Hand-over after the visit to the motorhome outfitter

They want a folding tow bar with marker lights. Their customers pull a car behind a motorhome, on the car's own wheels. One person hitches up, often on sloping ground, and never parks the car exactly. They expect to sell 3,000 a year.

**It mates with**
- a 2 in (50.8 mm) square receiver on the motorhome, with a 15.9 mm cross pin 65 mm inside its mouth
- two forks on the car, up to 710 mm apart and 52 mm wide inside, each with a 15.9 mm pin lying crosswise
- a 7-way 12 V socket on the motorhome and a 6-way socket on the car, whose lamps it must feed

**In use**
- Cars weigh up to 3,200 kg. Braking at 0.5 g, straight ahead or with the bar turned 30° to the motorhome, must leave a factor of 1.5 on yield.
- The bar turns at least 50° either way, and allows 20° of pitch and of roll between the vehicles.
- Each connection to the car can be moved at least 270 mm fore and aft while hitching, and is rigid once under way.
- Vehicles often stop with the bar jammed under load. It must still come free by hand, with 150 N or less.
- Two safety cables are required by law.
- At night people walk into the bar. It should show amber light along at least 400 mm of each side, and draw no more than 1 A from the tail-lamp circuit.

**Stowed**
- It stays on the motorhome, within 380 mm of the receiver's mouth and no more than 850 mm above the receiver's centre line.
- One person carries it to the vehicle: 22 kg at most, with cables and cord.

It lives outdoors in spray, road salt and grit.

**Design reasoning**

## What 3,200 kg does to the bar

A 3,200 kg car at 0.5 g pushes with 3,200 × 9.81 × 0.5 = 15.7 kN. Safety cable fittings are sold for 8,000 lb (3,630 kg), so I size the bar for that: 17.8 kN. With the car's forks 710 mm apart, the line from the head to each fork leans 22°, and each arm carries 8.9 / cos 22° = 9.6 kN. In a 30° turn the head also sees 17.8 × sin 30° = 8.9 kN sideways. That bends everything back to the receiver.

## Two arms that find the car

A rigid A-frame is the simplest bar, but the driver would have to park within the clearance of the pins, about 1 mm. Two telescoping arms on one vertical bolt let each end reach its own fork. Each rod then runs out and locks as the motorhome pulls away.

Inside the arm lie 109 mm of stop sleeve, a 50 mm guide head and 315 mm of stroke, 474 mm in all. The arm is 512 mm long, which leaves room for a plug at its end.

For stowage the bar could trail straight back, but it would reach about a metre behind the receiver. So the closed arms swing upright at the shank's end.

## Three axes in the head

The swivel rolls in the shank, the yoke pitches on a 19 mm fitted bolt, and the arms yaw on a 20 mm bolt of 42CrMo4. The arms' 8 mm flanges interleave, so that each arm has one inner and one outer flange. Straight pull bends the yaw bolt at the yoke's face with 4,450 × (5.8 + 15.3) mm = 94 N·m, or 121 MPa. The yaw nut squeezes the collars of the polyamide bushes, and their friction keeps the arms where they are put. At 75° the flanges meet flat shoulders on the yoke.

A turn bends the swivel's stem. The side force acts 88 mm ahead of its shoulder: 8,900 × 88 = 783 N·m, which is 188 MPa on 34.9 mm. It is also 42CrMo4. Two bronze bushes, 71 mm apart at their centres, carry it in a seat welded into the shank. The front one has 8.9 × 170 / 71 = 21 kN, or 35 MPa of the 120 allowed. An M16 screw and a cap hold the stem in.

## One section for rod, cables and light

A round steel tube would carry the arm's force, but the safety cable, cord and lamp would each need brackets and covers. An aluminium extrusion, 6061-T6, gives the 35.2 mm bore, a channel for the cable, another for the cord and a lipped slot for the light in one pass.

Welding softens 6061, so flanges, lock housing and mouth collar are welded on first and the whole arm is then aged, which restores part of the strength. The flanges are cut from T4 plate, which presses easily into shape and hardens in the same oven run. That run must not be skipped.

The rod is 25.4 mm strain-hardened 304, a size with stock bushes and wipers. Run out, the force passes 20 mm off its axis at the mouth bush: 9,600 × 20 / 1,609 + 9,600 / 507 = 138 MPa, against a yield of 550. A tube with a 4 mm wall would save mass, but its 17.4 mm bore is wider than the 16.5 mm thread relief at the rod's ends. The rod stays solid.

## A lock that lets go under load

A cross pin through arm and rod is cheap. Jammed with 8.5 kN and a friction of 0.15, it takes 2 × 0.15 × 8.5 = 2.5 kN to draw, far beyond a hand.

I use a pivoted lock of hardened 420 stainless instead, 12 mm thick. Its tooth drops 3.3 mm below the rim of the guide head. The tooth sits about 18 mm below the lock's pin and 66 mm along from it, so a square face would be thrown out by the thrust. The face is undercut by 17°, more than the 15° at which that line leans, so braking draws the lock in.

An eccentric of 2 mm throw lifts it. At 8.9 kN, friction and undercut hold the lock with about 120 N·m, or 2.5 kN at the eccentric, 48 mm from the pin. The eccentric starts 11° from dead centre, where its arm is only 0.37 mm. With some 4 N·m of friction, that needs about 50 N at the middle of the grip, 100 mm out. If the load follows the tooth all the way, the peak is 5 + 4 N·m, or 90 N.

## Latch and lights

As the arms come upright, a vee in the shank's end plate gathers the waist of the yaw bolt. A sprung latch of 3 mm steel snaps over the bolt's head, whose dovetail draws it shut under the arms' weight.

Each arm has a strip of 30 amber LEDs at 16 mm pitch, 464 mm from first to last. The circuit board is coated, under a clear polycarbonate cover. A fused splice under the left arm feeds both strips from the cord.

## Making 3,000 a year

- **Arms and lock housings** are extruded, sawn and milled. Their working bores are finished after welding and ageing.
- **The yoke** is forged in C45 with 5° of draft, then milled on its working faces.
- **Swivel, seat, collars, rods, heads and cams** are turned from bar. Locks are laser-cut, milled and hardened.
- **Couplings and latch** are cut and bent from S355, with inside bend radii of at least the thickness, and powder-coated.
- **Housing caps and cord guide** are injection-moulded, with draft.
- **Bought:** bushes, wipers, guide rings, fasteners, cables with fittings, plugs and grips.

## Putting it together

1. Weld, age and finish each arm; press in its bushes.
2. Slide the lock and its spring into the open end of the housing; fit cam, pin and lever.
3. Screw and pin the guide head to its rod, snap on the guide ring, and push the rod in from the pivot's end.
4. Fit wiper, plug, caps, cord guide, round nut and coupling, then the light.
5. Weld the shank, seat and end plate; press in the bushes; fit swivel, cap and latch.
6. Bolt on the yoke, then both arms; thread the cables and cord.

## Check against the brief

- **Factor 1.5, straight:** not shown yet, and to be tested. The root of the lock's tooth is the lowest worked out so far, about 1.6 with a 3,200 kg car, but only 1.44 at the 9.6 kN I sized for. The notch stress there, and the strength left at the arm's welds, must be worked out before release.
- **Factor 1.5, turned 30°:** met at the shank, not shown at the seat; both to be tested. At the receiver's mouth the shank has 7,850 N × 323 mm / 11,165 mm³ + 17 = 244 MPa. In S355 that would be a factor of only 1.46, and the seat's front rim is estimated at 1.35. The receiver fixes the outside of the shank, and a thicker wall would take room from the seat inside it. Both are therefore made of S460, a weldable steel that yields at 460 MPa in the tube and still at 430 MPa in the seat's 47 mm bar: 460 / 244 = 1.89 for the shank and 1.35 × 430 / 355 = 1.64 for the seat. It costs more than S355 and needs a filler of matching strength. The seat's 1.64 still rests on the estimate of 1.35 and has under a tenth to spare, so its rim needs a full stress calculation before release, and must be checked under load with the bar turned 30°.
- **Turn of 50°:** met. With the forks 710 mm apart each arm stands 19° out, which leaves 75 − 19 = 56°.
- **Pitch and roll of 20°:** met; the yoke pitches 90° up and 103° down, and the swivel has no stop in roll.
- **Adjustment of 270 mm:** met, with 315 mm on the right and 301 mm on the left, where the cord guide takes 14 mm. Once locked, each rod keeps about 1 mm of play, so it isn't yet rigid under way. Either the lock must take that up, or the outfitter must be asked to allow it.
- **Release at 150 N:** 50 to 90 N worked out for a bar jammed in push; to be tested with dry, gritty parts. Not shown in pull: there the guide head bears on the mouth collar, and the lever leaves the load on the fork pins. A way to slacken them has to be designed.
- **Receiver, forks and sockets:** met; the shank has a 16.5 mm hole for the pin, the couplings are 50.8 mm wide with 17 mm sleeves, and a six-core cord ends in a 7-way and a 6-way plug.
- **Safety cables:** two of equal length share a breakaway load, with fittings sold for 8,000 lb. The rope's own rating is still missing, and must be specified to suit the law.
- **Light along 400 mm:** met, 464 mm. Its brightness is modest and is to be tested at night.
- **Current of 1 A:** met, 6.9 W / 12 V = 0.58 A.
- **Stowed within 380 mm:** met, 330 mm to the end of the yaw bolt, or up to 340 mm if a coupling hangs forward.
- **Stowed height of 850 mm:** met, 768 mm at the left coupling.
- **Mass of 22 kg:** met, 19.6 kg. It is still a heavy lift; the solid rods alone are about 4.1 kg.

A proof pull at a multiple of the car's weight has not been worked out, and belongs in the type test, as do salt spray and grit.

design.py (build123d, millimetres) builds the pieces and their assembly, and ends with product, the parts list, where each made piece names the folder of its shop programs. Its other words: bodies: what moves as one, the first standing still; joins: how the copies of a body hold; joints: a tree, each at 0 in the pose drawn; stops: copies that meet at the end of a range; followers: pushed along until they touch; springs: their two ends; cables: drawn only; order: each copy with the way it comes from, and how far; show: about six seconds of the product at work; stands: false if it is held, hung or bolted down; mounted: what a wall, door or bench holds; yearly: how many are made in a year; spec: the ratings, loads, sizes and flows of such a product; tolerances: datums, sizes and fits that matter, by piece. Part 1 of 2:

FILE: design.py
"""Folding, telescoping tow bar with lighted arms. It tows toward +x; the right arm is the one at -y."""
import functools
from math import acos, asin, atan2, cos, degrees, hypot, pi, radians, sin, sqrt, tan

from build123d import *


# Head, measured along x from the yaw bolt and up from the shank's axis
AXIS_Z, ARM_Z = 65, 66  # shank's axis and rods' axes over the floor
SHANK, SHANK_WALL, SHANK_R, SHANK_FROM, SHANK_TO = 50.8, 4.6, 7, 113, 445  # 2 in receiver, 7 gauge wall
HITCH_X, HITCH_D = 388, 16.5  # 5/8 in hitch pin
OIL_X, OIL_D = 150, 5  # grease goes in here, between the swivel's bushes
PLUG_X, PLUG_D = 168, 14  # plug welds onto the seat, below and on the left
BOLT, BOLT_HOLE, BOLT_HEAD, HEAD_HIGH, HEAD_BASE, KNOB_D = 20, 20.2, 30, 22, 3.5, 27
WAIST_D, WAIST_FROM, WAIST_TO, KEY, KEY_DEEP, YAW_THREAD, YAW_END = 22.4, 6, 12, 12, 10, 16, 25.7
YAW_BUSH_D, YAW_BUSH_LONG, YAW_BUSH_FLANGE = 23, 9, 30
PITCH_THREAD, PITCH_SHANK, PITCH_HOLE, PITCH_BOLT, PITCH_PLAIN = 18, 19, 19.1, 110, 80.5  # DIN 609: its plain shank spans both ears
WASHER_D, WASHER, THRUST_D, THRUST = 37, 3, 36, 1.5
PITCH_X, EAR_R, EAR_Y = 58, 26, 39
YOKE_R, YOKE_HALF, PAD_D, PAD_Z, SLOT_X, SLOT_R, FORGE_DRAFT = 25, 18, 38, 21.2, 29, 10.5, 5
SPREAD, STOP_Y, STOP_TO, STOP_Z, STOP_PLAY = 75, 23.5, 62, 31, 0.15  # the tightest turn, and the shoulders that end it
EYE_R, EYE_W, NECK_D, FLAT_X, SHOULDER_X = 26, 36, 47, 27, 30  # from the pitch bolt
FORK = EYE_W + 2 * THRUST + 0.3
SEAT_D, SEAT_SPIGOT, SEAT_LONG, SEAT_BORE = 47, 41.1, 90, 36
FRONT_D, REAR_D, STEM_PLAY, END_PLAY, STEM_FILLET, BUSH_LONG, BUSH_WALL = 35, 28, 0.1, 0.4, 2.5, 20, 2  # the stem's journals and their bushes
CAP_D, CAP_T, CAP_SCREW, CAP_SCREW_LONG, STEM_THREAD, CAP_PIN, CAP_PIN_LONG, CAP_PIN_R = 40, 8, 16, 35, 35, 3, 12, 11
SEAT_X = PITCH_X + SHOULDER_X + BUSH_WALL
SEAT_OUT, STEM_LONG = SHANK_FROM - SEAT_X, SEAT_LONG + 2 * BUSH_WALL + END_PLAY
CAP_X = PITCH_X + SHOULDER_X + STEM_LONG

# Storage latch
PLATE, REST_W, REST_TOP = 5, 56, 65
LATCH_X, LATCH_Z, LATCH_PIN = 123, 32, 6  # the pin clears the shank's top
LATCH_T, LATCH_Y, LATCH_TOP, WINDOW_D, WINDOW_DROP, LATCH_OPEN = 3, 31.2, 80, 29, 3.5, 16
TAB_W, TAB_LONG, TAB_ANGLE = 26, 22, 25
LUG_FRONT, LUG_BACK, LUG_LOW, LUG_TOP = -5.5, 12, -27, 22  # from the latch pin
REST_X, WEB_X = SHANK_FROM - PLATE, SHANK_FROM - LATCH_X
COIL_WIRE, COIL_R, COIL_TURNS, COIL_PITCH = 1.6, 4.6, 10, 1.8

# Arms, measured along x from the yaw bolt and up from the rod's axis
OFFSET, ARM_FROM, ARM_TO = 52, -570, -58
CROWN_R, BELLY_Z, FLANK_R, CUT_Z = 22, -30, 59, -24
BORE, ARM_WALL, CORD_Y, CORD_Z, CORD_R = 35.2, 3, 12, -30, 6.5
RIBS, RIB_R, RIB_STEP = 7, 1.5, 12
SLOT_Z, SLOT_FLOOR, SLOT_W, SLOT_DEEP, SLOT_MOUTH, LIP = -9, 21, 14, 5.6, 8, 2
KEEL_FROM, KEEL_TO, KEEL_SLOPE = -562, -238, 30  # the deep part of the section
FLANGE_T, FLANGE_R, FLANGE_TAIL, FLANGE_HALF, JOGGLE_R, SKIRT = 8, 24, -166, 21, 16, 55
TWIST_FROM, TWIST_TO = -150, -80
COLLAR_D, COLLAR_OUT, NOSE_D, NOSE_LONG = 44, 30, 37, 8
ROD_HOLE, BUSH_D, MOUTH_BUSH_BORE, MOUTH_BUSH_LONG, WIPER_D, WIPER_T = 27, 28.6, 25.75, 38.1, 31.75, 3.2  # bush and wiper for a 1 in rod; the nylon closes in its seat and swells when wet
MOUTH = ARM_FROM - COLLAR_OUT
LEDS, LED_PITCH, LED_FIRST = 30, 16, -549
STRIP_FROM, STRIP_LONG, STRIP_W, STRIP_T, PAD_X, PAD_Y = -558, 492, 10, 1, 486, 2.5
COVER_W, COVER_HIGH, COVER_WALL, END_CAP = 13.2, 5, 1, 8

# Lock
HOUSING_X, HOUSING_HALF, HOUSING_ROOF, HOUSING_W = -451, 83, 51, 40
HOUSING_LOW, EAVES, HOUSING_TOP = 13, 44, 53.5
PIN_X, CAM_X, LOCK_Z, PIN_D, PIN_HEAD = -476, -428, 33, 8, 11
CLIP_D, CLIP_AT, CLIP_GROOVE = 6, HOUSING_W + 0.5, 0.8  # DIN 6799
CHANNEL_W, CHANNEL_ROOF, OPENING_FROM, OPENING_TO, OPENING_R = 12.6, 50.5, -490, -391, 5.2  # through the housing, and into the arm
LID_Z, LID_W, LID_LONG, LID_T, RIM_LONG, RIM_DEEP, RIM_T = 37.5, 20, 42, 2, 31, 4, 1.2  # the caps on the channel's ends
LOCK_T, LOCK_BACK, HOOK_X, TOOTH_Z, UNDERCUT, ROOT_R, TOOTH_R = 12, 41.5, -410, 13.7, 17, 2.6, 45
CAM_D, STUB_D, ECCENTRIC_D, THROW, CAM_PLAY, STUB_THREAD, CAM_BUSH_WALL, CAM_BUSH_LONG = 14, 10, 9.5, 2, 0.1, 8.5, 1, 12
CAM_FLANGE, CAM_FLANGE_T, NOTCH_R, NOTCH_W, NOTCH_HALF, STOP_PIN, STOP_PIN_LONG = 28, 2.5, 12.5, 6, 57, 5, 12  # the lever's stop
CAM_COLLAR, COLLAR_Y, HUB_D, HUB_Y, DISC_D, DISC_T = 18.5, 34, 16, 51, 21, 3
DISC_HOLE, DISC_SINK = 5.5, 11.2  # ISO 10642 M5
LEVER_D, LEVER_Y, LEVER_LONG, LIFT, GRIP_D, GRIP_FROM = 10, 40, 138, 115, 13, 60
SPRING_D, SPRING_WIRE, SPRING_LOW, SPRING_TOP, SPRING_SEAT = 9, 1.2, 33, 51.5, 9.5  # over the tooth
RETURN_WIRE, RETURN_R, RETURN_TURNS, RETURN_PITCH, RETURN_LAG, RETURN_BEND, RETURN_HOOK = 1.8, 12, 4, 2.1, 50, 3, 10  # the lever's spring
SPAN = CAM_X - PIN_X
LEVER_REST = degrees(asin((LEVER_D + PIN_D) / 2 / SPAN))
THROW_REST = LEVER_REST - 90  # the eccentric trails the lever, so that it breaks the tooth loose near its dead centre
STOP_PIN_AT = THROW_REST + LIFT - NOTCH_HALF - degrees((NOTCH_W - STOP_PIN) / 2 / NOTCH_R)

# Rods and couplings
ROD_D, ROD_THREAD, ROD_PITCH = 25.4, 20, 2.5
STROKE, LOCK_PLAY = 315, 1
HEAD_D, HEAD_LONG, RING_SEAT, RING_D, RING_LONG, INNER_END, RELIEF_D = 34, 50, 31, 35, 20, 26, 16.5
PILOT, BARB_D, RING_AT, CROSS_PIN, CROSS_AT = 14, 32, 16, 4, 15
NUT_D, NUT_T, NUT_FLAT, OUTER_END, SHOULDER_BOLT = 38, 28, 15, 32, 12
SHOULDER_LONG, SLIP_WASHER = 50, 2
STRAP_W, STRAP_T, STRAP_R, KINK_X, NOSE_X, FLARE = 50.8, 8, 12, -24, -67, 8
PIN_SLEEVE_D, PIN_SLEEVE_BORE, PIN_SLEEVE_LONG = 23, 17, 44  # 5/8 in baseplate pin
GUIDE_LONG, GUIDE_D, GUIDE_BORE, GUIDE_EYE_D, GUIDE_EYE, GUIDE_DROP, GUIDE_WEB = 14, 35, 26.2, 18, 11, 30, 3
LEG_Z = NUT_T / 2 + SLIP_WASHER + 0.5 + STRAP_T / 2
ROD_IN = MOUTH - STRAP_W / 2  # the coupling's bolt with the rod pushed home
ROD_OUT = ROD_IN - STROKE
HEAD_OUT = HOOK_X - LOCK_PLAY - HEAD_LONG  # where the guide head meets the collar
COLLAR_LONG = HEAD_OUT - MOUTH
ROD_LONG = HEAD_OUT + PILOT - ROD_OUT  # from that bolt to the shoulder in the guide head

YAW, ROLL, SWING, ROD_AT, GUIDE_AT = {1: 4, -1: -35}, {1: 32, -1: 35}, {1: 80, -1: 45}, {1: -782, -1: -762}, -650
CABLE_D, CORD_D, LEAD_D = 7, 8, 1.8
SPLICE_D, SPLICE_LONG, LEAD_Z = 16, 40, STRIP_T + LEAD_D / 2
CLAMP_X, CLAMP_Y, CLAMP_REACH, CLAMP_W, CLAMP_T, CLAMP_SCREW = -106, 5, 14, 12, 0.8, 4  # holds the splice under the left arm

UP = (Align.CENTER, Align.CENTER, Align.MIN)
DOWN = (Align.CENTER, Align.CENTER, Align.MAX)


def polar(r, angle):
    return r * cos(radians(angle)), r * sin(radians(angle))


def turned(points, axis=Axis.Z):
    """A solid of revolution from (radius, length) points."""
    with BuildPart() as part:
        with BuildSketch(Plane.XZ):
            Polygon(*[p if axis == Axis.Z else p[::-1] for p in points], align=None)
        revolve(axis=axis)
    return part.part


def ring(outside, bore, long):
    with BuildPart() as part:
        Cylinder(outside / 2, long, align=UP)
        Hole(bore / 2)
    return part.part


def outline(points):
    """A face from corners (x, y) or (x, y, radius)."""
    with BuildSketch() as sketch:
        Polygon(*[p[:2] for p in points], align=None)
        for p in points:
            if len(p) > 2:
                fillet(sketch.vertices().sort_by_distance((*p[:2], 0))[0], p[2])
    face = sketch.face()
    return face if face.normal_at().Z > 0 else -face


# ---- Shank and head

def make_shank():
    with BuildPart() as part:
        with BuildSketch(Plane.YZ.offset(SHANK_FROM)):
            RectangleRounded(SHANK, SHANK, SHANK_R)
            RectangleRounded(SHANK - 2 * SHANK_WALL, SHANK - 2 * SHANK_WALL, SHANK_R - SHANK_WALL, mode=Mode.SUBTRACT)
        extrude(amount=SHANK_TO - SHANK_FROM)
        with Locations(Plane.XZ * Pos(HITCH_X, 0)):
            Hole(HITCH_D / 2)
        with Locations(Pos(PLUG_X, 0), Pos(PLUG_X, 0) * Rot(90, 0, 0)):
            Cylinder(PLUG_D / 2, SHANK, align=DOWN, mode=Mode.SUBTRACT)
        with Locations(Plane.XZ * Pos(OIL_X, 0)):
            Cylinder(OIL_D / 2, SHANK, align=UP, mode=Mode.SUBTRACT)
    return part.part


SEAT = [(SEAT_D / 2 - 0.5, 0), (SEAT_D / 2, 0.5), (SEAT_D / 2, SEAT_OUT), (SEAT_SPIGOT / 2, SEAT_OUT), (SEAT_SPIGOT / 2, SEAT_LONG - 0.5), (SEAT_SPIGOT / 2 - 0.5, SEAT_LONG)]


def seat_bore(stock=0):
    """It narrows toward the back, with a lead-in at each step: both bushes are pressed in from the front."""
    front, rear, step = FRONT_D / 2 + BUSH_WALL - stock, REAR_D / 2 + BUSH_WALL - stock, SEAT_LONG - BUSH_LONG
    return [(front + stock + 0.5, 0), (front, 0.5 + stock), (front, BUSH_LONG - 1), (SEAT_BORE / 2, BUSH_LONG - 1), (SEAT_BORE / 2, step - 3), (rear, step + 1.5 * stock), (rear, SEAT_LONG)]


def make_swivel_seat():
    with BuildPart() as part:
        add(turned([*SEAT, *seat_bore()[::-1]]))
        with Locations(Plane.XZ * Pos(0, OIL_X - SEAT_X)):
            Cylinder(OIL_D / 2, SEAT_D, align=UP, mode=Mode.SUBTRACT)
    return part.part


STEM_END = SHOULDER_X + STEM_LONG
STEM = [((FRONT_D - STEM_PLAY) / 2, SHOULDER_X), ((FRONT_D - STEM_PLAY) / 2, SHOULDER_X + BUSH_LONG + 2), ((REAR_D - STEM_PLAY) / 2, STEM_END - BUSH_LONG - 5),
        ((REAR_D - STEM_PLAY) / 2, STEM_END - 0.5), ((REAR_D - STEM_PLAY) / 2 - 0.5, STEM_END)]


def make_swivel():
    """A ball eye with two flats; the stem lies along z, and tapers as its bending falls off."""
    with BuildPart() as part:
        add(turned([(0, 0), (NECK_D / 2, 0), (NECK_D / 2, SHOULDER_X), *STEM, (0, STEM_END)]))
        fillet(part.edges().filter_by(GeomType.CIRCLE).filter_by_position(Axis.Z, SHOULDER_X, SHOULDER_X).sort_by(SortBy.RADIUS)[0], STEM_FILLET)
        Sphere(EYE_R)
        with Locations(*[(0, s * (EYE_W / 2 + EYE_R / 2), FLAT_X) for s in (1, -1)]):
            Box(3 * EYE_R, EYE_R, 3 * EYE_R, align=DOWN, mode=Mode.SUBTRACT)
        with Locations(Plane.XZ):
            Hole(PITCH_HOLE / 2)
        with Locations((0, 0, STEM_END)):
            Hole(CAP_SCREW / 2, STEM_THREAD)
            Hole((CAP_SCREW - 2) / 2, STEM_THREAD + 6)
        with Locations((CAP_PIN_R, 0, STEM_END)):
            Hole((CAP_PIN + 0.2) / 2, CAP_T)
    return part.part


def make_swivel_cap():
    """A pin keys it to the stem, so that rolling puts no torque on its screw."""
    with BuildPart() as part:
        Cylinder(CAP_D / 2, CAP_T, align=UP)
        chamfer(part.edges().sort_by(Axis.Z)[-1], 1)
        Hole((CAP_SCREW + 0.5) / 2)
        with Locations((CAP_PIN_R, 0)):
            Hole((CAP_PIN - 0.02) / 2)
    return part.part


HEEL = ARM_TO + 6, -FLANGE_HALF  # where the flanges' outer edge leaves the arm
STOP_ANGLE = SPREAD + degrees(atan2(HEEL[1] - OFFSET, HEEL[0]) + acos(FLANGE_R / hypot(HEEL[1] - OFFSET, HEEL[0])))


def stop_face(y, before=0):
    """A point on the face that the flanges' edges meet in the tightest turn, or so far before it."""
    return (FLANGE_R + STOP_PLAY - before + abs(y) * sin(radians(STOP_ANGLE))) / cos(radians(STOP_ANGLE)), y


def yoke_forging(stock=0):
    """The yoke as it leaves the dies, which part at z = 0; stock lies on the faces that are milled."""
    lean = tan(radians(FORGE_DRAFT))
    wide, gap = EAR_Y + EAR_R * lean + stock, FORK / 2 - EAR_R * lean - stock
    half = [(-YOKE_R, YOKE_R - 4, 19), (SLOT_X - 3, EAR_Y - 9, 10), (SLOT_X + 9, wide, 8), (PITCH_X + 2 * EAR_R, wide), (PITCH_X + 2 * EAR_R, gap), (SLOT_X + EAR_R * lean + stock, gap, 8)]
    with BuildPart() as part:
        with BuildSketch():
            add(outline(half + [(p[0], -p[1], *p[2:]) for p in half[::-1]]))
        extrude(amount=EAR_R + 1, taper=FORGE_DRAFT)
        with BuildSketch(Plane.XZ) as side:
            with Locations((PITCH_X, 0)):
                Circle(EAR_R)
                Rectangle(2 * PITCH_X, 2 * YOKE_HALF, align=(Align.MAX, Align.CENTER))
            fillet(side.vertices().filter_by_position(Axis.X, 0, PITCH_X), 8)
        extrude(amount=2 * wide, both=True, mode=Mode.INTERSECT)
        with BuildSketch(Plane.XZ):
            add(outline([(0, YOKE_HALF), (PAD_D / 2 + 3.5, YOKE_HALF), (PAD_D / 2 + 1.5, YOKE_HALF + 0.2, 2), (PAD_D / 2, PAD_Z + stock), (0, PAD_Z + stock)]))
        revolve(axis=Axis.Z)
        with BuildSketch(Plane.XY.offset(YOKE_HALF - 1)) as foot:
            before = stock + (STOP_Z - YOKE_HALF + 1) * lean
            add(outline([(*stop_face(STOP_Y, before), 3), (STOP_TO, STOP_Y, 4), (STOP_TO, EAR_Y + 1.5, 4), (*stop_face(EAR_Y + 1.5, before), 3)]))
        shoulder = extrude(foot.sketch, STOP_Z - YOKE_HALF + 1, taper=FORGE_DRAFT, mode=Mode.PRIVATE)
        shoulder = shoulder.fillet(1.5, shoulder.edges().group_by(Axis.Z)[-1])
        add([shoulder, shoulder.mirror(Plane.XZ)])
        mirror(about=Plane.XY)
        raised = part.edges().filter_by(lambda edge: abs(edge.center().Z) > YOKE_HALF - 0.1 and edge.center().X > SLOT_X and edge.is_interior)
        fillet(raised, 2)  # where the shoulders stand on the ears
    return part.part


def make_yoke():
    with BuildPart() as part:
        add(yoke_forging(1))
        with BuildSketch():
            with Locations((SLOT_X + PITCH_X, 0)):
                RectangleRounded(2 * PITCH_X, FORK, SLOT_R)
        extrude(amount=2 * EAR_R, both=True, mode=Mode.SUBTRACT)
        for s in (1, -1):
            split(bisect_by=Plane((0, s * EAR_Y, 0), z_dir=(0, -s, 0)))
            with BuildSketch(Plane.XY.offset(s * PAD_Z)):
                add(outline([stop_face(-PITCH_X), stop_face(0), stop_face(PITCH_X), (-PITCH_X, PITCH_X), (-PITCH_X, -PITCH_X)]))
            extrude(amount=s * EAR_R, mode=Mode.SUBTRACT)
        Hole(BOLT_HOLE / 2)
        with Locations(Plane.XZ * Pos(PITCH_X, 0)):
            Hole(PITCH_HOLE / 2)
    return part.part


FLANGE_Z = (CROWN_R - CUT_Z) / 2  # from the yoke's middle to the inner flanges; each arm goes on with 0.6 of play, which the nut draws shut
STACK = FLANGE_Z + THRUST + 2 * FLANGE_T
YAW_SHANK = WASHER + 2 * STACK - 1.2  # ends inside the lowest flange, so that the nut squeezes the bushes' collars
KNOB = [(KNOB_D / 2 - 0.5, HEAD_HIGH), (KNOB_D / 2, HEAD_HIGH - 0.5), (KNOB_D / 2, HEAD_HIGH - 1.5), (WAIST_D / 2, WAIST_TO), (WAIST_D / 2, WAIST_FROM), (BOLT_HEAD / 2, HEAD_BASE)]
YAW_STEM = [(BOLT_HEAD / 2, 0), (BOLT / 2 - 0.03, 0), (BOLT / 2 - 0.03, 1.2 - YAW_SHANK), (YAW_THREAD / 2, -YAW_SHANK), (YAW_THREAD / 2 - 1.5, -YAW_SHANK), (YAW_THREAD / 2 - 1.5, -YAW_SHANK - 3),
            (YAW_THREAD / 2, -YAW_SHANK - 3), (YAW_THREAD / 2, 1.2 - YAW_SHANK - YAW_END), (YAW_THREAD / 2 - 1.2, -YAW_SHANK - YAW_END)]


def make_yaw_bolt():
    """The top of its head is a dovetail, so that the arms' weight draws the storage latch shut."""
    with BuildPart() as part:
        add(turned([(0, HEAD_HIGH), *KNOB, *YAW_STEM, (0, -YAW_SHANK - YAW_END)]))
        with Locations((0, 0, HEAD_HIGH)):
            Hole(KEY / 2 - 0.1, KEY_DEEP + 3)
            add(socket(KEY, KEY_DEEP), mode=Mode.SUBTRACT)
    return part.part


def make_latch_rest():
    """The shank's end plate, welded all round to tube and seat. Its vee gathers the yaw bolt's waist from 10 degrees of roll each way as the arms come upright."""
    r = WAIST_D / 2 + 0.25
    apex = PITCH_X + 0.25 - r * sqrt(2)
    half = [(REST_W / 2, -REST_W / 2, SHANK_R), (REST_W / 2, 12, 10), (SHANK / 2, 20, 10), (SHANK / 2, REST_TOP, 1), (REST_TOP - apex, REST_TOP, 2)]
    with BuildPart() as part:
        with BuildSketch():
            add(outline([*half, (0, apex, r), *[(-p[0], *p[1:]) for p in half[::-1]]]))
        extrude(amount=PLATE)
        Hole((SEAT_D + 0.4) / 2)
    return part.part


def make_latch_lug():
    """Its sloping front edge stops the latch when the tab is pressed."""
    reach = -WEB_X - 2 * LATCH_T + sqrt(LATCH_T ** 2 - (SHANK / 2 + PLATE + LATCH_T - LATCH_Y) ** 2)
    front = lambda z: -reach / cos(radians(LATCH_OPEN)) + z * tan(radians(LATCH_OPEN))
    knee = (LUG_FRONT - front(0)) / tan(radians(LATCH_OPEN))
    with BuildPart() as part:
        with BuildSketch():
            add(outline([(LUG_FRONT, LUG_LOW, 3), (LUG_BACK, LUG_LOW, 3), (LUG_BACK, LUG_TOP, 3), (front(LUG_TOP), LUG_TOP, 3), (LUG_FRONT, knee, 3)]))
        extrude(amount=PLATE)
        Hole((LATCH_PIN + 0.2) / 2)
    return part.part


def latch_cheek():
    """Side of the latch in x and z from its pin, behind the bend."""
    x, top = WEB_X + 2 * LATCH_T, LATCH_TOP - LATCH_Z
    return [(x, -10), (10, -10, 8), (10, 12, 10), (x + 9, 24, 10), (x + 9, top, 3), (x, top)]


def latch_web():
    """Front of the latch in y and z from its pin, up to the tab's bend."""
    y, top, notch = LATCH_Y - LATCH_T, LATCH_TOP - LATCH_Z, SHANK / 2 + 0.6
    half = [(notch, 0, 2), (notch, -10), (y, -10), (y, top), (TAB_W / 2 + 3, top, 3), (TAB_W / 2, top + 6), (TAB_W / 2, top + 8)]
    return half + [(-p[0], *p[1:]) for p in half[::-1]]


def latch_window():
    with BuildSketch() as sketch, Locations((0, PITCH_X - LATCH_Z - WINDOW_DROP / 2)):
        SlotCenterToCenter(WINDOW_DROP, WINDOW_D, rotation=90)
    return sketch.face()

def make_storage_latch():
    top = LATCH_TOP - LATCH_Z
    with BuildPart() as part:
        with BuildSketch(Plane.YZ.offset(WEB_X)):
            add(outline(latch_web()))
            add(latch_window(), mode=Mode.SUBTRACT)
        extrude(amount=LATCH_T)
        root = part.faces().sort_by(Axis.Z)[-1]
        bend = revolve(root, Axis((WEB_X + 2 * LATCH_T, 0, top + 8), (0, 1, 0)), TAB_ANGLE)
        way = Vector(sin(radians(TAB_ANGLE)), 0, cos(radians(TAB_ANGLE)))
        tab = Plane(bend.faces().sort_by(Axis((0, 0, 0), way))[-1].center(), (0, 1, 0), Vector(0, 1, 0).cross(way))
        with BuildSketch(tab):
            add(outline([(-TAB_W / 2, 0), (TAB_W / 2, 0), (TAB_W / 2, TAB_LONG, 10), (-TAB_W / 2, TAB_LONG, 10)]))
        extrude(amount=LATCH_T / 2, both=True)
        with BuildSketch(Plane.XZ.offset(LATCH_Y)):
            add(outline(latch_cheek()))
        cheek = extrude(amount=LATCH_T)
        corner = revolve(cheek.faces().sort_by(Axis.X)[0], Axis((WEB_X + 2 * LATCH_T, LATCH_T - LATCH_Y, 0), (0, 0, -1)), 90)
        mirror([cheek, corner], Plane.XZ)
        with Locations(Plane.XZ):
            Hole((LATCH_PIN + 0.2) / 2)
    return part.part


COIL_LEGS = (16, -4.4), (6.5, -15.7)  # length and lean of the legs on the shank and on the latch


def torsion_spring(coil, wire, legs, hook=0):
    """A helix about z with a leg at each end; the second leg may end in a hook along z."""
    with BuildPart() as part:
        with BuildSketch(Plane(coil @ 0, z_dir=coil % 0)):
            Circle(wire / 2)
        sweep(path=coil, is_frenet=True)
        for end, sense in ((0, -1), (1, 1)):
            along = Vector((coil % end).X, (coil % end).Y).normalized() * sense
            root, tip = coil @ end - along * 0.1, coil @ end + along * legs[end]
            with BuildLine(mode=Mode.PRIVATE) as leg:
                if hook and end:
                    FilletPolyline(root, tip, tip + (0, 0, hook), radius=RETURN_BEND)
                else:
                    Line(root, tip)
            with BuildSketch(Plane(root, z_dir=along)):
                Circle(wire / 2 - 0.03)
            sweep(path=leg.wire())
    return part.part


def make_latch_spring():
    (low, low_lean), (high, high_lean) = COIL_LEGS
    turns = COIL_TURNS + (90 + high_lean + low_lean) / 360
    return torsion_spring(Helix(COIL_PITCH, COIL_PITCH * turns, COIL_R).rotate(Axis.Z, 90 - low_lean), COIL_WIRE, (low, high))


# ---- Outer arms; +y is inboard on the right arm

def oval(inset=0):
    reach = FLANK_R - CROWN_R
    angle = degrees(asin(-BELLY_Z / 2 / reach))
    y, z = polar(CROWN_R - inset, angle)
    wide, r = FLANK_R - inset - reach * cos(radians(angle)), CROWN_R - inset
    with BuildSketch() as sketch:
        with BuildLine():
            ThreePointArc((y, z), (0, r), (-y, z))
            ThreePointArc((y, BELLY_Z - z), (0, BELLY_Z - r), (-y, BELLY_Z - z))
            for s in (1, -1):
                ThreePointArc((s * y, z), (s * wide, BELLY_Z / 2), (s * y, BELLY_Z - z))
        make_face()
    return sketch.sketch


@functools.cache
def arm_section(side, bore=BORE):
    """The extrusion: rod bore, cable channel, cord channel, strip slot and ribs."""
    face = -SLOT_FLOOR - SLOT_DEEP - LIP
    with BuildSketch() as cord:
        with Locations((-CORD_Y, CORD_Z)):
            Circle(CORD_R)
            y, z = polar(CORD_R, 135)
            add(outline([(y, z), (CORD_R, 0), (CORD_R, z + CORD_R - y, 3)]))
    with BuildSketch() as cable:
        add(oval(ARM_WALL))
        with Locations((0, CUT_Z - 0.5)):
            Rectangle(4 * CROWN_R, 4 * CROWN_R, align=(Align.CENTER, Align.MIN), mode=Mode.SUBTRACT)
        add(outline([(-2 * CROWN_R, 0), (-2 * CROWN_R, CORD_Z - CORD_R - 3), (CORD_R + 3 - CORD_Y, CORD_Z - CORD_R - 3, CORD_R + 3), (CORD_R + 3 - CORD_Y, 0)]), mode=Mode.SUBTRACT)
        fillet([*cable.vertices().group_by(Axis.Y)[-1], cable.vertices().sort_by(Axis.X)[0]], 1.5)
    with BuildSketch() as sketch:
        add(oval())
        add(outline([(-CROWN_R + 3, SLOT_Z + 16), (face, SLOT_Z + 8, 3), (face, SLOT_Z - 8, 3), (-CROWN_R + 1, SLOT_Z - 18)]))
        with Locations((0, BELLY_Z)), PolarLocations(CROWN_R - 0.3, RIBS, 270 - RIB_STEP * (RIBS - 1) / 2, RIB_STEP * RIBS):
            Circle(RIB_R)
        Circle(bore / 2, mode=Mode.SUBTRACT)
        add([cord.sketch, cable.sketch], mode=Mode.SUBTRACT)
        with Locations((-SLOT_FLOOR, SLOT_Z)):
            Rectangle(SLOT_DEEP, SLOT_W, align=(Align.MAX, Align.CENTER), mode=Mode.SUBTRACT)
            Rectangle(2 * SLOT_DEEP, SLOT_MOUTH, align=(Align.MAX, Align.CENTER), mode=Mode.SUBTRACT)
    return sketch.sketch if side > 0 else sketch.sketch.mirror(Plane.YZ)


def keel_cuts():
    """What is milled from under each end of an arm, in x and z."""
    low = BELLY_Z - CROWN_R - 2
    return ([(ARM_FROM - 20, CUT_Z), (KEEL_FROM, CUT_Z), (KEEL_FROM + KEEL_SLOPE, low), (ARM_FROM - 20, low)],
            [(ARM_TO + 20, CUT_Z), (KEEL_TO, CUT_Z), (KEEL_TO - KEEL_SLOPE, low), (ARM_TO + 20, low)])


def opening():
    return outline([(x, y * CHANNEL_W / 2, OPENING_R) for x, y in ((OPENING_FROM, -1), (OPENING_TO, -1), (OPENING_TO, 1), (OPENING_FROM, 1))])


def make_outer_arm(side):
    with BuildPart() as part:
        with BuildSketch(Plane.YZ.offset(ARM_FROM)):
            add(arm_section(side))
        extrude(amount=ARM_TO - ARM_FROM)
        with BuildSketch(Plane.XZ):
            add([outline(cut) for cut in keel_cuts()])
        extrude(amount=2 * CROWN_R, both=True, mode=Mode.SUBTRACT)
        extrude(opening(), 2 * CROWN_R, mode=Mode.SUBTRACT)
    return part.part


def flange_section(x, upper, joggled):
    """Across a flange at x, with +z away from the arm: at its tail it lies on the arm, then it twists out into a level ear."""
    t = min(max((x - TWIST_FROM) / (TWIST_TO - TWIST_FROM), 0), 1)
    share, r, half = t * t * (3 - 2 * t), CROWN_R + FLANGE_T / 2, FLANGE_T / 2
    turn = 2 * asin(sqrt((FLANGE_T + THRUST) / JOGGLE_R) / 2) * joggled
    run, steps = 30, 12
    lying = lambda s: -min(s / r, radians(SKIRT)) * upper
    level = lambda s: max(turn - abs(s / JOGGLE_R - turn), 0)
    heading = lambda s: (1 - share) * lying(s) + share * level(s)
    way = lambda s: Vector(0, cos(heading(s)), sin(heading(s)))
    normal = lambda s: Vector(0, -sin(heading(s)), cos(heading(s)))
    crown = Vector(x, 0, r if upper else half - CUT_Z)
    middle = lambda s: crown + sum((way(s * (k + 0.5) / 100) for k in range(100)), Vector()) * (s / 100)
    skins = []
    for d in (-half, half):
        spots = [middle(s) + normal(s) * d for s in (run * k / steps for k in range(steps + 1))]
        skin = [Edge.make_spline(spots, [way(0), way(run)], parameters=[run * k / steps for k in range(steps + 1)], scale=False),
                Edge.make_line(spots[-1], spots[-1] + way(run) * 130)]
        if upper:
            at = lambda a: Vector(x, *polar(r + d, 90 + a))
            skin = [Edge.make_line(at(SKIRT) + Vector(0, *polar(40, 180 + SKIRT)), at(SKIRT)), Edge.make_three_point_arc(at(SKIRT), at(SKIRT / 2), at(0)), *skin]
        else:
            skin = [Edge.make_line(spots[0] - Vector(0, 50, 0), spots[0]), *skin]
        skins.append(skin)
    a, b = skins
    return Wire([*a, Edge.make_line(a[-1] @ 1, b[-1] @ 1), *b[::-1], Edge.make_line(b[0] @ 0, a[0] @ 0)])


def flange_sheet(upper, joggled):
    """The plate as pressed, before it is trimmed."""
    cuts = [flange_section(TWIST_FROM + (TWIST_TO - TWIST_FROM) * k / 8, upper, joggled) for k in range(9)]
    with BuildPart() as part:
        add(Solid.make_loft(cuts))
        extrude(Face(cuts[0]), 60, (-1, 0, 0))
        extrude(Face(cuts[-1]), 150, (1, 0, 0))
    return part.part


def flange_plan(side):
    """A tail along the arm, and an ear round the yaw bolt."""
    def touch(p, way):
        d = Vector(*p) - Vector(0, OFFSET)
        return tuple(Vector(0, OFFSET) + (d.normalized() * FLANGE_R).rotate(Axis.Z, way * (90 - degrees(asin(FLANGE_R / d.length)))))[:2]
    waist = TWIST_FROM + 25, FLANGE_HALF
    with BuildSketch() as sketch:
        add(outline([(FLANGE_TAIL, -FLANGE_HALF, 16), (*HEEL, 25), touch(HEEL, 1), (0, OFFSET), touch(waist, -1), (*waist, 40), (FLANGE_TAIL, FLANGE_HALF, 16)]))
        with Locations((0, OFFSET)):
            Circle(FLANGE_R)
    return sketch.sketch if side > 0 else sketch.sketch.mirror(Plane.XZ)


def flange_form(side, upper):
    """The right arm's upper flange and the left arm's lower one are joggled, to lie outside the other two."""
    sheet = flange_sheet(upper, upper == (side > 0))
    sheet = sheet if upper else sheet.mirror(Plane.XY)
    return sheet if side > 0 else sheet.mirror(Plane.XZ)


def make_flange(side, upper):
    with BuildPart() as part:
        if side > 0 and not upper:
            with BuildSketch(Plane.XY.offset(CUT_Z - FLANGE_T)):
                add(flange_plan(side))
            extrude(amount=FLANGE_T)
        else:
            add(flange_form(side, upper))
            with BuildSketch():
                add(flange_plan(side))
            extrude(amount=OFFSET, both=True, mode=Mode.INTERSECT)
        with Locations((0, side * OFFSET)):
            Hole(YAW_BUSH_D / 2)
        if side < 0 and not upper:
            with Locations((CLAMP_X, CLAMP_Y)):
                Hole(CLAMP_SCREW / 2)
    return part.part


def housing_section():
    """The extrusion: the lock slides into its channel from the front end, after welding and coating."""
    y = HOUSING_W / 2
    with BuildSketch() as sketch:
        with BuildLine():
            Polyline((-y, EAVES), (-y, HOUSING_LOW), (y, HOUSING_LOW), (y, EAVES))
            ThreePointArc((y, EAVES), (0, HOUSING_TOP), (-y, EAVES))
        make_face()
        fillet(sketch.vertices().group_by(Axis.Y)[-1], 6)
        Circle(CROWN_R, mode=Mode.SUBTRACT)
        RectangleRounded(CHANNEL_W, 2 * CHANNEL_ROOF, 1, mode=Mode.SUBTRACT)
    return sketch.sketch


def stop_pin_place():
    x, z = polar(NOTCH_R, STOP_PIN_AT)
    return CAM_X - x, LOCK_Z + z


def make_lock_housing(side):
    with BuildPart() as part:
        with BuildSketch(Plane.YZ.offset(HOUSING_X)):
            add(housing_section())
        extrude(amount=HOUSING_HALF, both=True)
        for s in (1, -1):
            split(bisect_by=Plane((HOUSING_X + s * HOUSING_ROOF, 0, HOUSING_TOP), z_dir=(-s, 0, -1)))
        with Locations((HOOK_X, 0)):
            Cylinder(SPRING_SEAT / 2, SPRING_TOP, align=UP, mode=Mode.SUBTRACT)
        with Locations(Plane((PIN_X, 0, LOCK_Z), z_dir=(0, side, 0))):
            Hole((PIN_D + 0.05) / 2)
        with Locations(Plane((CAM_X, 0, LOCK_Z), z_dir=(0, side, 0))):
            Hole(STUB_D / 2 + CAM_BUSH_WALL)
            Cylinder(CAM_D / 2 + CAM_BUSH_WALL, HOUSING_W, align=UP, mode=Mode.SUBTRACT)
        x, z = stop_pin_place()
        with Locations(Plane((x, side * HOUSING_W / 2, z), z_dir=(0, side, 0))):
            Hole((STOP_PIN - 0.03) / 2, STOP_PIN_LONG - CAM_FLANGE_T + 1)
    return part.part


def make_housing_cap():
    """A lid, bedded in sealant, and under it a rim that finds the channel."""
    with BuildPart() as part:
        with BuildSketch():
            RectangleRounded(LID_W, LID_LONG, 5)
        extrude(amount=LID_T, taper=10)
        with BuildSketch():
            RectangleRounded(CHANNEL_W - 1, RIM_LONG, 3)
        extrude(amount=-RIM_DEEP, taper=1)
        with BuildSketch(Plane.XY.offset(-RIM_DEEP)):
            RectangleRounded(CHANNEL_W - 1 - 2 * RIM_T, RIM_LONG - 2 * RIM_T, 3 - RIM_T)
        extrude(amount=RIM_DEEP, taper=1, mode=Mode.SUBTRACT)
        fillet(part.edges().filter_by_position(Axis.Z, 0, 0).filter_by(lambda edge: edge.is_interior), 0.4)
    return part.part


COLLAR = [(NOSE_D / 2, 0), (COLLAR_D / 2, NOSE_LONG), (COLLAR_D / 2, COLLAR_OUT - 2), (COLLAR_D / 2 - 2, COLLAR_OUT),
          ((BORE - 0.2) / 2, COLLAR_OUT), ((BORE - 0.2) / 2, COLLAR_LONG - 0.5), ((BORE - 1.2) / 2, COLLAR_LONG)]
BUSH_TO = WIPER_T + MOUTH_BUSH_LONG + 0.2


def make_mouth_collar():
    """Its long spigot stops the guide head. Bush and wiper go in, and are changed, from the front."""
    return turned([*COLLAR, (ROD_HOLE / 2, COLLAR_LONG), (ROD_HOLE / 2, BUSH_TO), (BUSH_D / 2, BUSH_TO), (BUSH_D / 2, WIPER_T), (WIPER_D / 2, WIPER_T), (WIPER_D / 2, 0)])


def make_led_strip():
    with BuildPart() as part:
        Box(STRIP_LONG, STRIP_W, STRIP_T, align=(Align.MIN, Align.CENTER, Align.MIN))
    return part.part


def cover_section():
    y, w = COVER_W / 2, COVER_WALL
    return outline([(-y, 0), (w - y, 0), (w - y, COVER_HIGH - w, 0.5), (y - w, COVER_HIGH - w, 0.5), (y - w, 0), (y, 0), (y, COVER_HIGH, 0.5 + w), (-y, COVER_HIGH, 0.5 + w)])


def make_strip_cover():
    with BuildPart() as part:
        with BuildSketch(Plane.YZ):
            add(cover_section())
        extrude(amount=STRIP_LONG)
    return part.part


# ---- Lock, drawn in x and y about its pin

def hook_face(z, proud=0):
    """The middle of the tooth's face, which lies on the guide head's dish; it leans so far that the thrust draws the lock shut."""
    return Vector(HOOK_X - PIN_X - proud + (z - HEAD_D / 2) * tan(radians(UNDERCUT)), z - LOCK_Z)


def lock_outline():
    """With stock on the tooth's face."""
    tooth, eye, low, seat = HOOK_X - PIN_X, LOCK_BACK - LOCK_Z, BORE / 2 + 0.7, SPRING_LOW + 2
    nose, hook = tooth + 13, lambda z: (hook_face(z, 0.1).X, z)
    points = [(-eye, LOCK_Z - eye + 1, 6), (30, low, 20), (tooth - 10, low, 5), (*hook(22.8), ROOT_R), hook(TOOTH_Z), (nose - 10, TOOTH_Z, 2), (nose, 19, 1), (nose, 23, 2),
              (nose - 5, seat, 2), (tooth - 7, seat, 2.6), (tooth - 9, LOCK_BACK, 4), (-eye, LOCK_BACK, 8)]
    return outline([(p[0], p[1] - LOCK_Z, *p[2:]) for p in points])


def lock_window():
    """Its top lies on the eccentric; below there is room for the guide head to lift the lock."""
    r, rest, lifted = ECCENTRIC_D / 2, polar(THROW, THROW_REST)[1], polar(THROW, THROW_REST + LIFT)[1]
    near, far, low = SPAN - THROW - r - 1, SPAN + STUB_D / 2 + 0.5, 2 * rest - lifted - r - 0.2
    return outline([(near, low, 2.6), (far, low, 2.6), (far, rest + r, 2.6), (near, rest + r, 2.6)])


TOOTH_UP, TOOTH_IN, ROOT = Vector(*polar(1, 90 - UNDERCUT)), Vector(*polar(1, -UNDERCUT)), hook_face(17.7)  # along the face, into it, and where it ends


def make_lock():
    """The tooth's face is crowned across, to bed in the hollow cone of the guide head."""
    with BuildPart() as part:
        with BuildSketch():
            add(lock_outline())
            add(lock_window(), mode=Mode.SUBTRACT)
        extrude(amount=LOCK_T / 2, both=True)
        crown = Axis(ROOT + TOOTH_IN * TOOTH_R, TOOTH_UP)
        with BuildSketch(mode=Mode.PRIVATE) as groove:
            SlotCenterPoint(ROOT - TOOTH_IN * ROOT_R - TOOTH_UP * 3, ROOT - TOOTH_IN * ROOT_R, 2 * ROOT_R)
        revolve(groove.face().rotate(crown, -10), crown, 20, mode=Mode.SUBTRACT)
        Hole((PIN_D + 0.1) / 2)
        with Locations(Plane((HOOK_X - PIN_X, SPRING_LOW - LOCK_Z, 0), z_dir=(0, 1, 0))):
            Cylinder(SPRING_SEAT / 2, LOCK_T, align=UP, mode=Mode.SUBTRACT)
    return part.part


CAM_END, CAM_NECK = HOUSING_W / 2 + 0.25, CHANNEL_W / 2 - 0.15
HUB = [(CAM_FLANGE / 2, CAM_END), (CAM_FLANGE / 2, CAM_END + CAM_FLANGE_T), (CAM_COLLAR / 2, CAM_END + CAM_FLANGE_T), (CAM_COLLAR / 2, COLLAR_Y),
       (HUB_D / 2, COLLAR_Y), (HUB_D / 2, HUB_Y - 1), (HUB_D / 2 - 1, HUB_Y)]


def make_cam():
    """Along z, inboard end up. The eccentric and the notch for the stop pin lie toward -x and the lever's hole across, so that one cam serves both arms."""
    with BuildPart() as part:
        add(turned([(0, CAM_NECK), ((CAM_D - CAM_PLAY) / 2, CAM_NECK), ((CAM_D - CAM_PLAY) / 2, CAM_END), *HUB, (0, HUB_Y)]))
        with BuildSketch(Plane.XY.offset(CAM_END)):
            SlotArc(Edge.make_circle(NOTCH_R, start_angle=180 - NOTCH_HALF, end_angle=180 + NOTCH_HALF), NOTCH_W)
        extrude(amount=CAM_FLANGE_T, mode=Mode.SUBTRACT)
        with Locations((-THROW, 0)):
            Cylinder(ECCENTRIC_D / 2, 2 * CAM_NECK)
        with Locations((0, 0, -CAM_END)):
            Cylinder((STUB_D - CAM_PLAY) / 2, CAM_END - CAM_NECK, align=UP)
            Cylinder(5 / 2, STUB_THREAD, align=UP, mode=Mode.SUBTRACT)
            Cylinder(4.2 / 2, STUB_THREAD + 1.5, align=UP, mode=Mode.SUBTRACT)
        with Locations(Plane.XZ * Pos(0, LEVER_Y)):
            Hole((LEVER_D + 0.1) / 2)
        with Locations((0, 0, HUB_Y)):
            Hole(6 / 2, HUB_Y - LEVER_Y)
    return part.part


RETURN_Y = CAM_END + CAM_FLANGE_T + RETURN_WIRE / 2 + 0.15
RETURN_START = -90 - degrees(asin((RETURN_R + (PIN_D + RETURN_WIRE) / 2) / SPAN))
RETURN_WOUND = 360 * RETURN_TURNS + 180 + LEVER_REST - RETURN_LAG - RETURN_START
RETURN_LEGS = SPAN + 2, (RETURN_R * sin(radians(RETURN_LAG)) + (LEVER_D + RETURN_WIRE) / 2) / cos(radians(RETURN_LAG))


def make_lever_spring(side):
    """Round the cam's collar: one leg lies under the lock pin, the other is hooked over the lever."""
    coil = Helix(RETURN_PITCH, RETURN_PITCH * RETURN_WOUND / 360, RETURN_R).rotate(Axis.Z, RETURN_START)
    spring = torsion_spring(coil, RETURN_WIRE, RETURN_LEGS, RETURN_HOOK)
    return spring if side > 0 else spring.mirror(Plane.XZ)


def make_cam_washer():
    with BuildPart() as part:
        Cylinder(DISC_D / 2, DISC_T, align=UP)
        chamfer(part.edges().sort_by(Axis.Z)[-1], 1)
        with Locations((0, 0, DISC_T)):
            CounterSinkHole(DISC_HOLE / 2, DISC_SINK / 2, counter_sink_angle=90)
    return part.part


PIN_LONG = HOUSING_W / 2 + LEVER_Y + 4


def lock_pin_outline(stock=0):
    r, head = PIN_D / 2 + stock, PIN_HEAD / 2
    return [(0, -2), (head - 0.5, -2), (head, -1.5), (head, 0), (r, 0), (r, PIN_LONG - 0.5 - stock), (PIN_D / 2 - 0.5, PIN_LONG), (0, PIN_LONG)]


def make_lock_pin():
    """It stands out beyond its clip, as the lever's rest and the anchor of its spring."""
    with BuildPart() as part:
        add(turned(lock_pin_outline()))
        with Locations((0, 0, CLIP_AT)):
            add(ring(PIN_HEAD, CLIP_D, CLIP_GROOVE), mode=Mode.SUBTRACT)
    return part.part


def make_lever():
    """Knurled under the grip."""
    with BuildPart() as part:
        Cylinder(LEVER_D / 2, LEVER_LONG + HUB_D / 2, align=UP)
        chamfer(part.edges().filter_by(GeomType.CIRCLE), 0.5)
    return part.part


# ---- Rods and couplings, drawn about the coupling's bolt

def rod_end(long):
    """A threaded end as (radius, distance from its shoulder)."""
    r = ROD_THREAD / 2
    return [(ROD_D / 2, -0.5), (ROD_D / 2 - 0.5, 0), (RELIEF_D / 2, 0), (RELIEF_D / 2, 4), (r, 4), (r, long - 1.8), (r - 1.8, long)]


def make_rod():
    with BuildPart() as part:
        add(turned([(0, NUT_FLAT - OUTER_END), *[(r, NUT_FLAT - x) for r, x in rod_end(OUTER_END)[::-1]],
                    *[(r, ROD_LONG + x) for r, x in rod_end(INNER_END)], (0, ROD_LONG + INNER_END)], Axis.X))
        Hole((SHOULDER_BOLT + 0.2) / 2)
        with Locations((ROD_LONG + CROSS_AT, 0)):
            Hole((CROSS_PIN + 0.1) / 2)
    return part.part


RING_TO = RING_AT + RING_LONG + 0.3
HEAD = [(BARB_D / 2 - 0.6, 0), (BARB_D / 2, 1.5), (BARB_D / 2, RING_AT), (RING_SEAT / 2, RING_AT), (RING_SEAT / 2, RING_TO), (HEAD_D / 2, RING_TO), (HEAD_D / 2, HEAD_LONG)]
DISH = [(HEAD_D / 2 - 0.3, HEAD_LONG), (10.5, HEAD_LONG - (HEAD_D / 2 - 10.8) * tan(radians(UNDERCUT))), (10.5, PILOT + INNER_END + 1)]


def make_guide_head():
    """The lock's tooth hooks into its dished back. The rod's full diameter sits in its front and takes the bending; a cross pin under the ring locks the thread."""
    socket_r = (ROD_D + 0.06) / 2
    with BuildPart() as part:
        add(turned([(ROD_THREAD / 2, PILOT), (socket_r, PILOT), (socket_r, 0), *HEAD, *DISH, (ROD_THREAD / 2, PILOT + INNER_END + 1)]))
        with Locations(Plane.YZ * Pos(0, PILOT + CROSS_AT)):
            Hole((CROSS_PIN + 0.1) / 2)
    return part.part

def make_round_nut():
    with BuildPart() as part:
        Cylinder(NUT_D / 2, NUT_T)
        split(bisect_by=Plane.YZ.offset(NUT_FLAT), keep=Keep.BOTTOM)
        Hole((SHOULDER_BOLT + 0.1) / 2)
        with Locations(Plane.YZ):
            Hole(ROD_THREAD / 2)
    return part.part


NOSE_Z = LEG_Z + (KINK_X - NOSE_X) * tan(radians(FLARE))


def make_coupling():
    with BuildPart() as part:
        with BuildSketch(Plane.XZ):
            with BuildLine():
                leg = [(STRAP_W / 2, LEG_Z), (KINK_X, LEG_Z), (NOSE_X, NOSE_Z)]
                middle = FilletPolyline(*leg, *[(x, -z) for x, z in leg[::-1]], radius=STRAP_R + STRAP_T / 2, mode=Mode.PRIVATE)
                add(middle.wire().offset_2d(STRAP_T / 2))
            make_face()
        extrude(amount=STRAP_W / 2, both=True)
        with BuildSketch():
            Circle(STRAP_W / 2)
            Rectangle(-2 * NOSE_X, STRAP_W, align=(Align.MAX, Align.CENTER))
        extrude(amount=STRAP_W, both=True, mode=Mode.INTERSECT)
        Hole((SHOULDER_BOLT + 0.2) / 2)
    return part.part


def make_pin_sleeve():
    return ring(PIN_SLEEVE_D, PIN_SLEEVE_BORE, PIN_SLEEVE_LONG)


def make_cord_guide():
    """A ring on the rod and an eye for the cord, joined by a web; the mould parts in the middle."""
    rings = ((0, GUIDE_D, GUIDE_BORE), (-GUIDE_DROP, GUIDE_EYE_D, GUIDE_EYE))
    with BuildPart() as part:
        with BuildSketch() as sketch:
            Rectangle(GUIDE_WEB, GUIDE_DROP, align=(Align.CENTER, Align.MAX))
            for y, d, _ in rings:
                with Locations((0, y)):
                    Circle(d / 2)
            fillet(sketch.vertices().filter_by_position(Axis.Y, 1 - GUIDE_DROP, -1), 1)
            for y, _, d in rings:
                with Locations((0, y)):
                    Circle(d / 2, mode=Mode.SUBTRACT)
        extrude(amount=GUIDE_LONG / 2)
        draft(part.faces().filter_by(Axis.Z, reverse=True), Plane.XY, 1)
        mirror(about=Plane.XY)
    return part.part


# ---- Bought parts

def screw(d, long, head_d, head_high, key):
    """Socket screw; its head stands on z = 0."""
    with BuildPart() as part:
        Cylinder(head_d / 2, head_high, align=UP)
        chamfer(part.edges().sort_by(Axis.Z)[-1], head_high / 10)
        Cylinder(d / 2, long, align=DOWN)
        with Locations((0, 0, head_high)):
            add(socket(key, head_high * 0.55), mode=Mode.SUBTRACT)
    return part.part


def hexagon(across, high):
    with BuildPart() as part:
        with BuildSketch():
            RegularPolygon(across / 2, 6, major_radius=False)
        extrude(amount=high)
        add(turned([(0, 0), (across * 0.6, 0), (across * 0.6, high - across * 0.06), (across / 2 - 0.1, high), (0, high)]), mode=Mode.INTERSECT)
    return part.part


def locknut(d, across, hex_high, high):
    return hexagon(across, hex_high) + Cylinder(across * 0.46, high, align=UP) - Cylinder(d / 2, high, align=UP)


def e_clip(groove, outside, thick):
    return ring(outside, groove, thick) - Box(outside, groove * 0.8, thick, align=(Align.MIN, Align.CENTER, Align.MIN))


def socket(key, deep):
    with BuildPart() as part:
        with BuildSketch():
            RegularPolygon(key / 2, 6, major_radius=False)
        extrude(amount=-deep)
    return part.part


def make_swivel_bush():
    """The front one; its mouth clears the stem's fillet."""
    r, wall = FRONT_D / 2, BUSH_WALL + 0.03
    return turned([(r + STEM_FILLET, 0), (NECK_D / 2, 0), (NECK_D / 2, BUSH_WALL), (r + wall, BUSH_WALL), (r + wall, BUSH_LONG), (r, BUSH_LONG), (r, STEM_FILLET)])


def make_guide_ring():
    r, bore, lead = RING_D / 2, (RING_SEAT + 0.15) / 2, 0.7
    return turned([(bore, 0), (r - lead, 0), (r, lead), (r, RING_LONG - lead), (r - lead, RING_LONG), (bore, RING_LONG)])


def make_arm_plug():
    """Closes the bore against the spray; a hole at its lowest point vents and drains it."""
    r = BORE / 2 + 0.04
    return turned([(0, 2), (20, 2), (20, 0), (r, 0), (r, -12), (r - 0.8, -14), (r - 2, -14), (r - 2, 0), (0, 0)], Axis.X) - Pos(0, 0, 3.5 - r) * Rot(0, 90, 0) * Cylinder(1.5, 4)


def make_splice_clamp():
    """About the splice's axis, which lies along z; its two tabs lie on the flange."""
    top = SPLICE_D / 2 + CLAMP_T
    tabs = Pos(0, top) * Box(CLAMP_REACH + 6, 2 * CLAMP_T, CLAMP_W, align=(Align.MAX, Align.MAX, Align.CENTER))
    return Cylinder(top, CLAMP_W) + tabs - Cylinder(SPLICE_D / 2, CLAMP_W) - Pos(-CLAMP_REACH, top) * Rot(90, 0, 0) * Cylinder(CLAMP_SCREW / 2 + 0.25, 8)


def bent(path, d):
    return sweep(Plane(path @ 0, z_dir=path % 0) * Circle(d / 2), path)


HOOK_EYE, LINK_LONG, LINK_R, LINK_WIRE, EYE_R_ROPE, EYE_LONG, SWAGE_LONG = 13, 70, 11, 7, 12, 24, 38


def make_hook():
    """Forged snap hook about its eye, with its spring gate shut."""
    bow = Wire([Line((HOOK_EYE + 1.5, 0), (22, 0)), JernArc((22, 0), (1, 0), 30, -25)])
    bow = Wire([*bow.edges(), Line(bow @ 1, bow @ 1 + (bow % 1) * 17)])
    bow = Wire([*bow.edges(), JernArc(bow @ 1, bow % 1, 21, 215)])
    bow = Wire([*bow.edges(), Line(bow @ 1, bow @ 1 + (bow % 1) * 12)])
    tip = bow @ 1
    gate = extrude(outline([(20, -2), (tip.X + 3, tip.Y - 2), (tip.X, tip.Y + 2), (18, 5)]), 4.5, both=True)
    return Torus(HOOK_EYE, 3.8) + bent(bow, 12) + Pos(tip) * Sphere(5.9) + gate


def make_quick_link():
    loop = SlotCenterToCenter(LINK_LONG - 2 * LINK_R, 2 * LINK_R).wire()
    return Pos(LINK_LONG / 2, 0) * (bent(loop, LINK_WIRE) + Pos(-10, LINK_R) * Rot(0, 90, 0) * hexagon(11, 20))


def make_cable_eye():
    """The rope's loop round a thimble, and the sleeve swaged on it; the rope leaves toward -x."""
    x, y = polar(EYE_R_ROPE, 108)
    a, b = (SWAGE_LONG + EYE_LONG + x, y), (SWAGE_LONG + EYE_LONG + x, -y)
    bow = ThreePointArc(a, (SWAGE_LONG + EYE_LONG + EYE_R_ROPE, 0), b)
    loop = Wire([Line(bow @ 0 - (bow % 0) * EYE_LONG, a), bow, Line(b, bow @ 1 + (bow % 1) * EYE_LONG)])
    return extrude(Plane.YZ * SlotOverall(19, 11), SWAGE_LONG) + bent(loop, 6)


def make_end_cap(*leads):
    """Seals an end of the strip's cover; at the pivot's end it grips the two leads."""
    with BuildPart() as part:
        with BuildSketch(Plane.YZ):
            RectangleRounded(COVER_W, COVER_HIGH, 0.5 + COVER_WALL, align=(Align.CENTER, Align.MIN))
            for y in leads:
                with Locations((y, LEAD_Z)):
                    Circle(LEAD_D / 2, mode=Mode.SUBTRACT)
        extrude(amount=END_CAP)
    return part.part


def make_splice():
    # joins the strips' leads, behind a fuse, to the cord's tail-lamp and ground cores
    return turned([(0, 0), (5, 0), (SPLICE_D / 2, 8), (SPLICE_D / 2, SPLICE_LONG - 8), (5, SPLICE_LONG), (0, SPLICE_LONG)], Axis.X)


def make_plug(d, long, nose):
    """Its cord leaves at z = 0."""
    return turned([(0, 0), (7, 0), (9, 18), (d / 2, 30), (d / 2, long - nose), (d / 2 - 2, long - nose), (d / 2 - 2, long), (d / 2 - 5, long), (d / 2 - 5, long - 12), (0, long - 12)])


# ---- Places

SIDES, NAME = (1, -1), {1: "right", -1: "left"}
ALONG_X, HEAD_AT = Rot(0, 90, 0), Pos(0, 0, AXIS_Z)
ARM = {s: Rot(0, 0, YAW[s]) * Pos(0, -s * OFFSET, ARM_Z) for s in SIDES}
INBOARD = {s: Rot(-90 * s, 0, 0) for s in SIDES}
PIN = {s: ARM[s] * Pos(PIN_X, 0, LOCK_Z) for s in SIDES}
CAM_AXIS = {s: ARM[s] * Pos(CAM_X, 0, LOCK_Z) * INBOARD[s] for s in SIDES}
CAM = {s: CAM_AXIS[s] * Rot(0, 0, s * LEVER_REST) for s in SIDES}
HOUSING_ENDS = {s: [ARM[s] * Pos(HOUSING_X + e * (HOUSING_ROOF + HOUSING_TOP - LID_Z), 0, LID_Z) * Rot(0, 45 * e, 0) * Rot(0, 0, 90) for e in (1, -1)] for s in SIDES}
YAW_BUSHES = [HEAD_AT * Rot(90 - 90 * up, 0, 0) * Pos(0, 0, FLANGE_Z - THRUST + (FLANGE_T + THRUST) * (up == s)) for s in SIDES for up in (1, -1)]
ROD = {s: ARM[s] * Pos(ROD_AT[s], 0, 0) * Rot(ROLL[s], 0, 0) for s in SIDES}
COUPLING = {s: ROD[s] * Rot(0, 0, SWING[s]) for s in SIDES}
STRIP = {s: ARM[s] * Pos(STRIP_FROM, -s * SLOT_FLOOR, SLOT_Z) * INBOARD[-s] for s in SIDES}
GUIDE = ARM[-1] * Pos(GUIDE_AT, 0, 0) * Rot(-15, 0, 0) * Location(Plane.YZ)
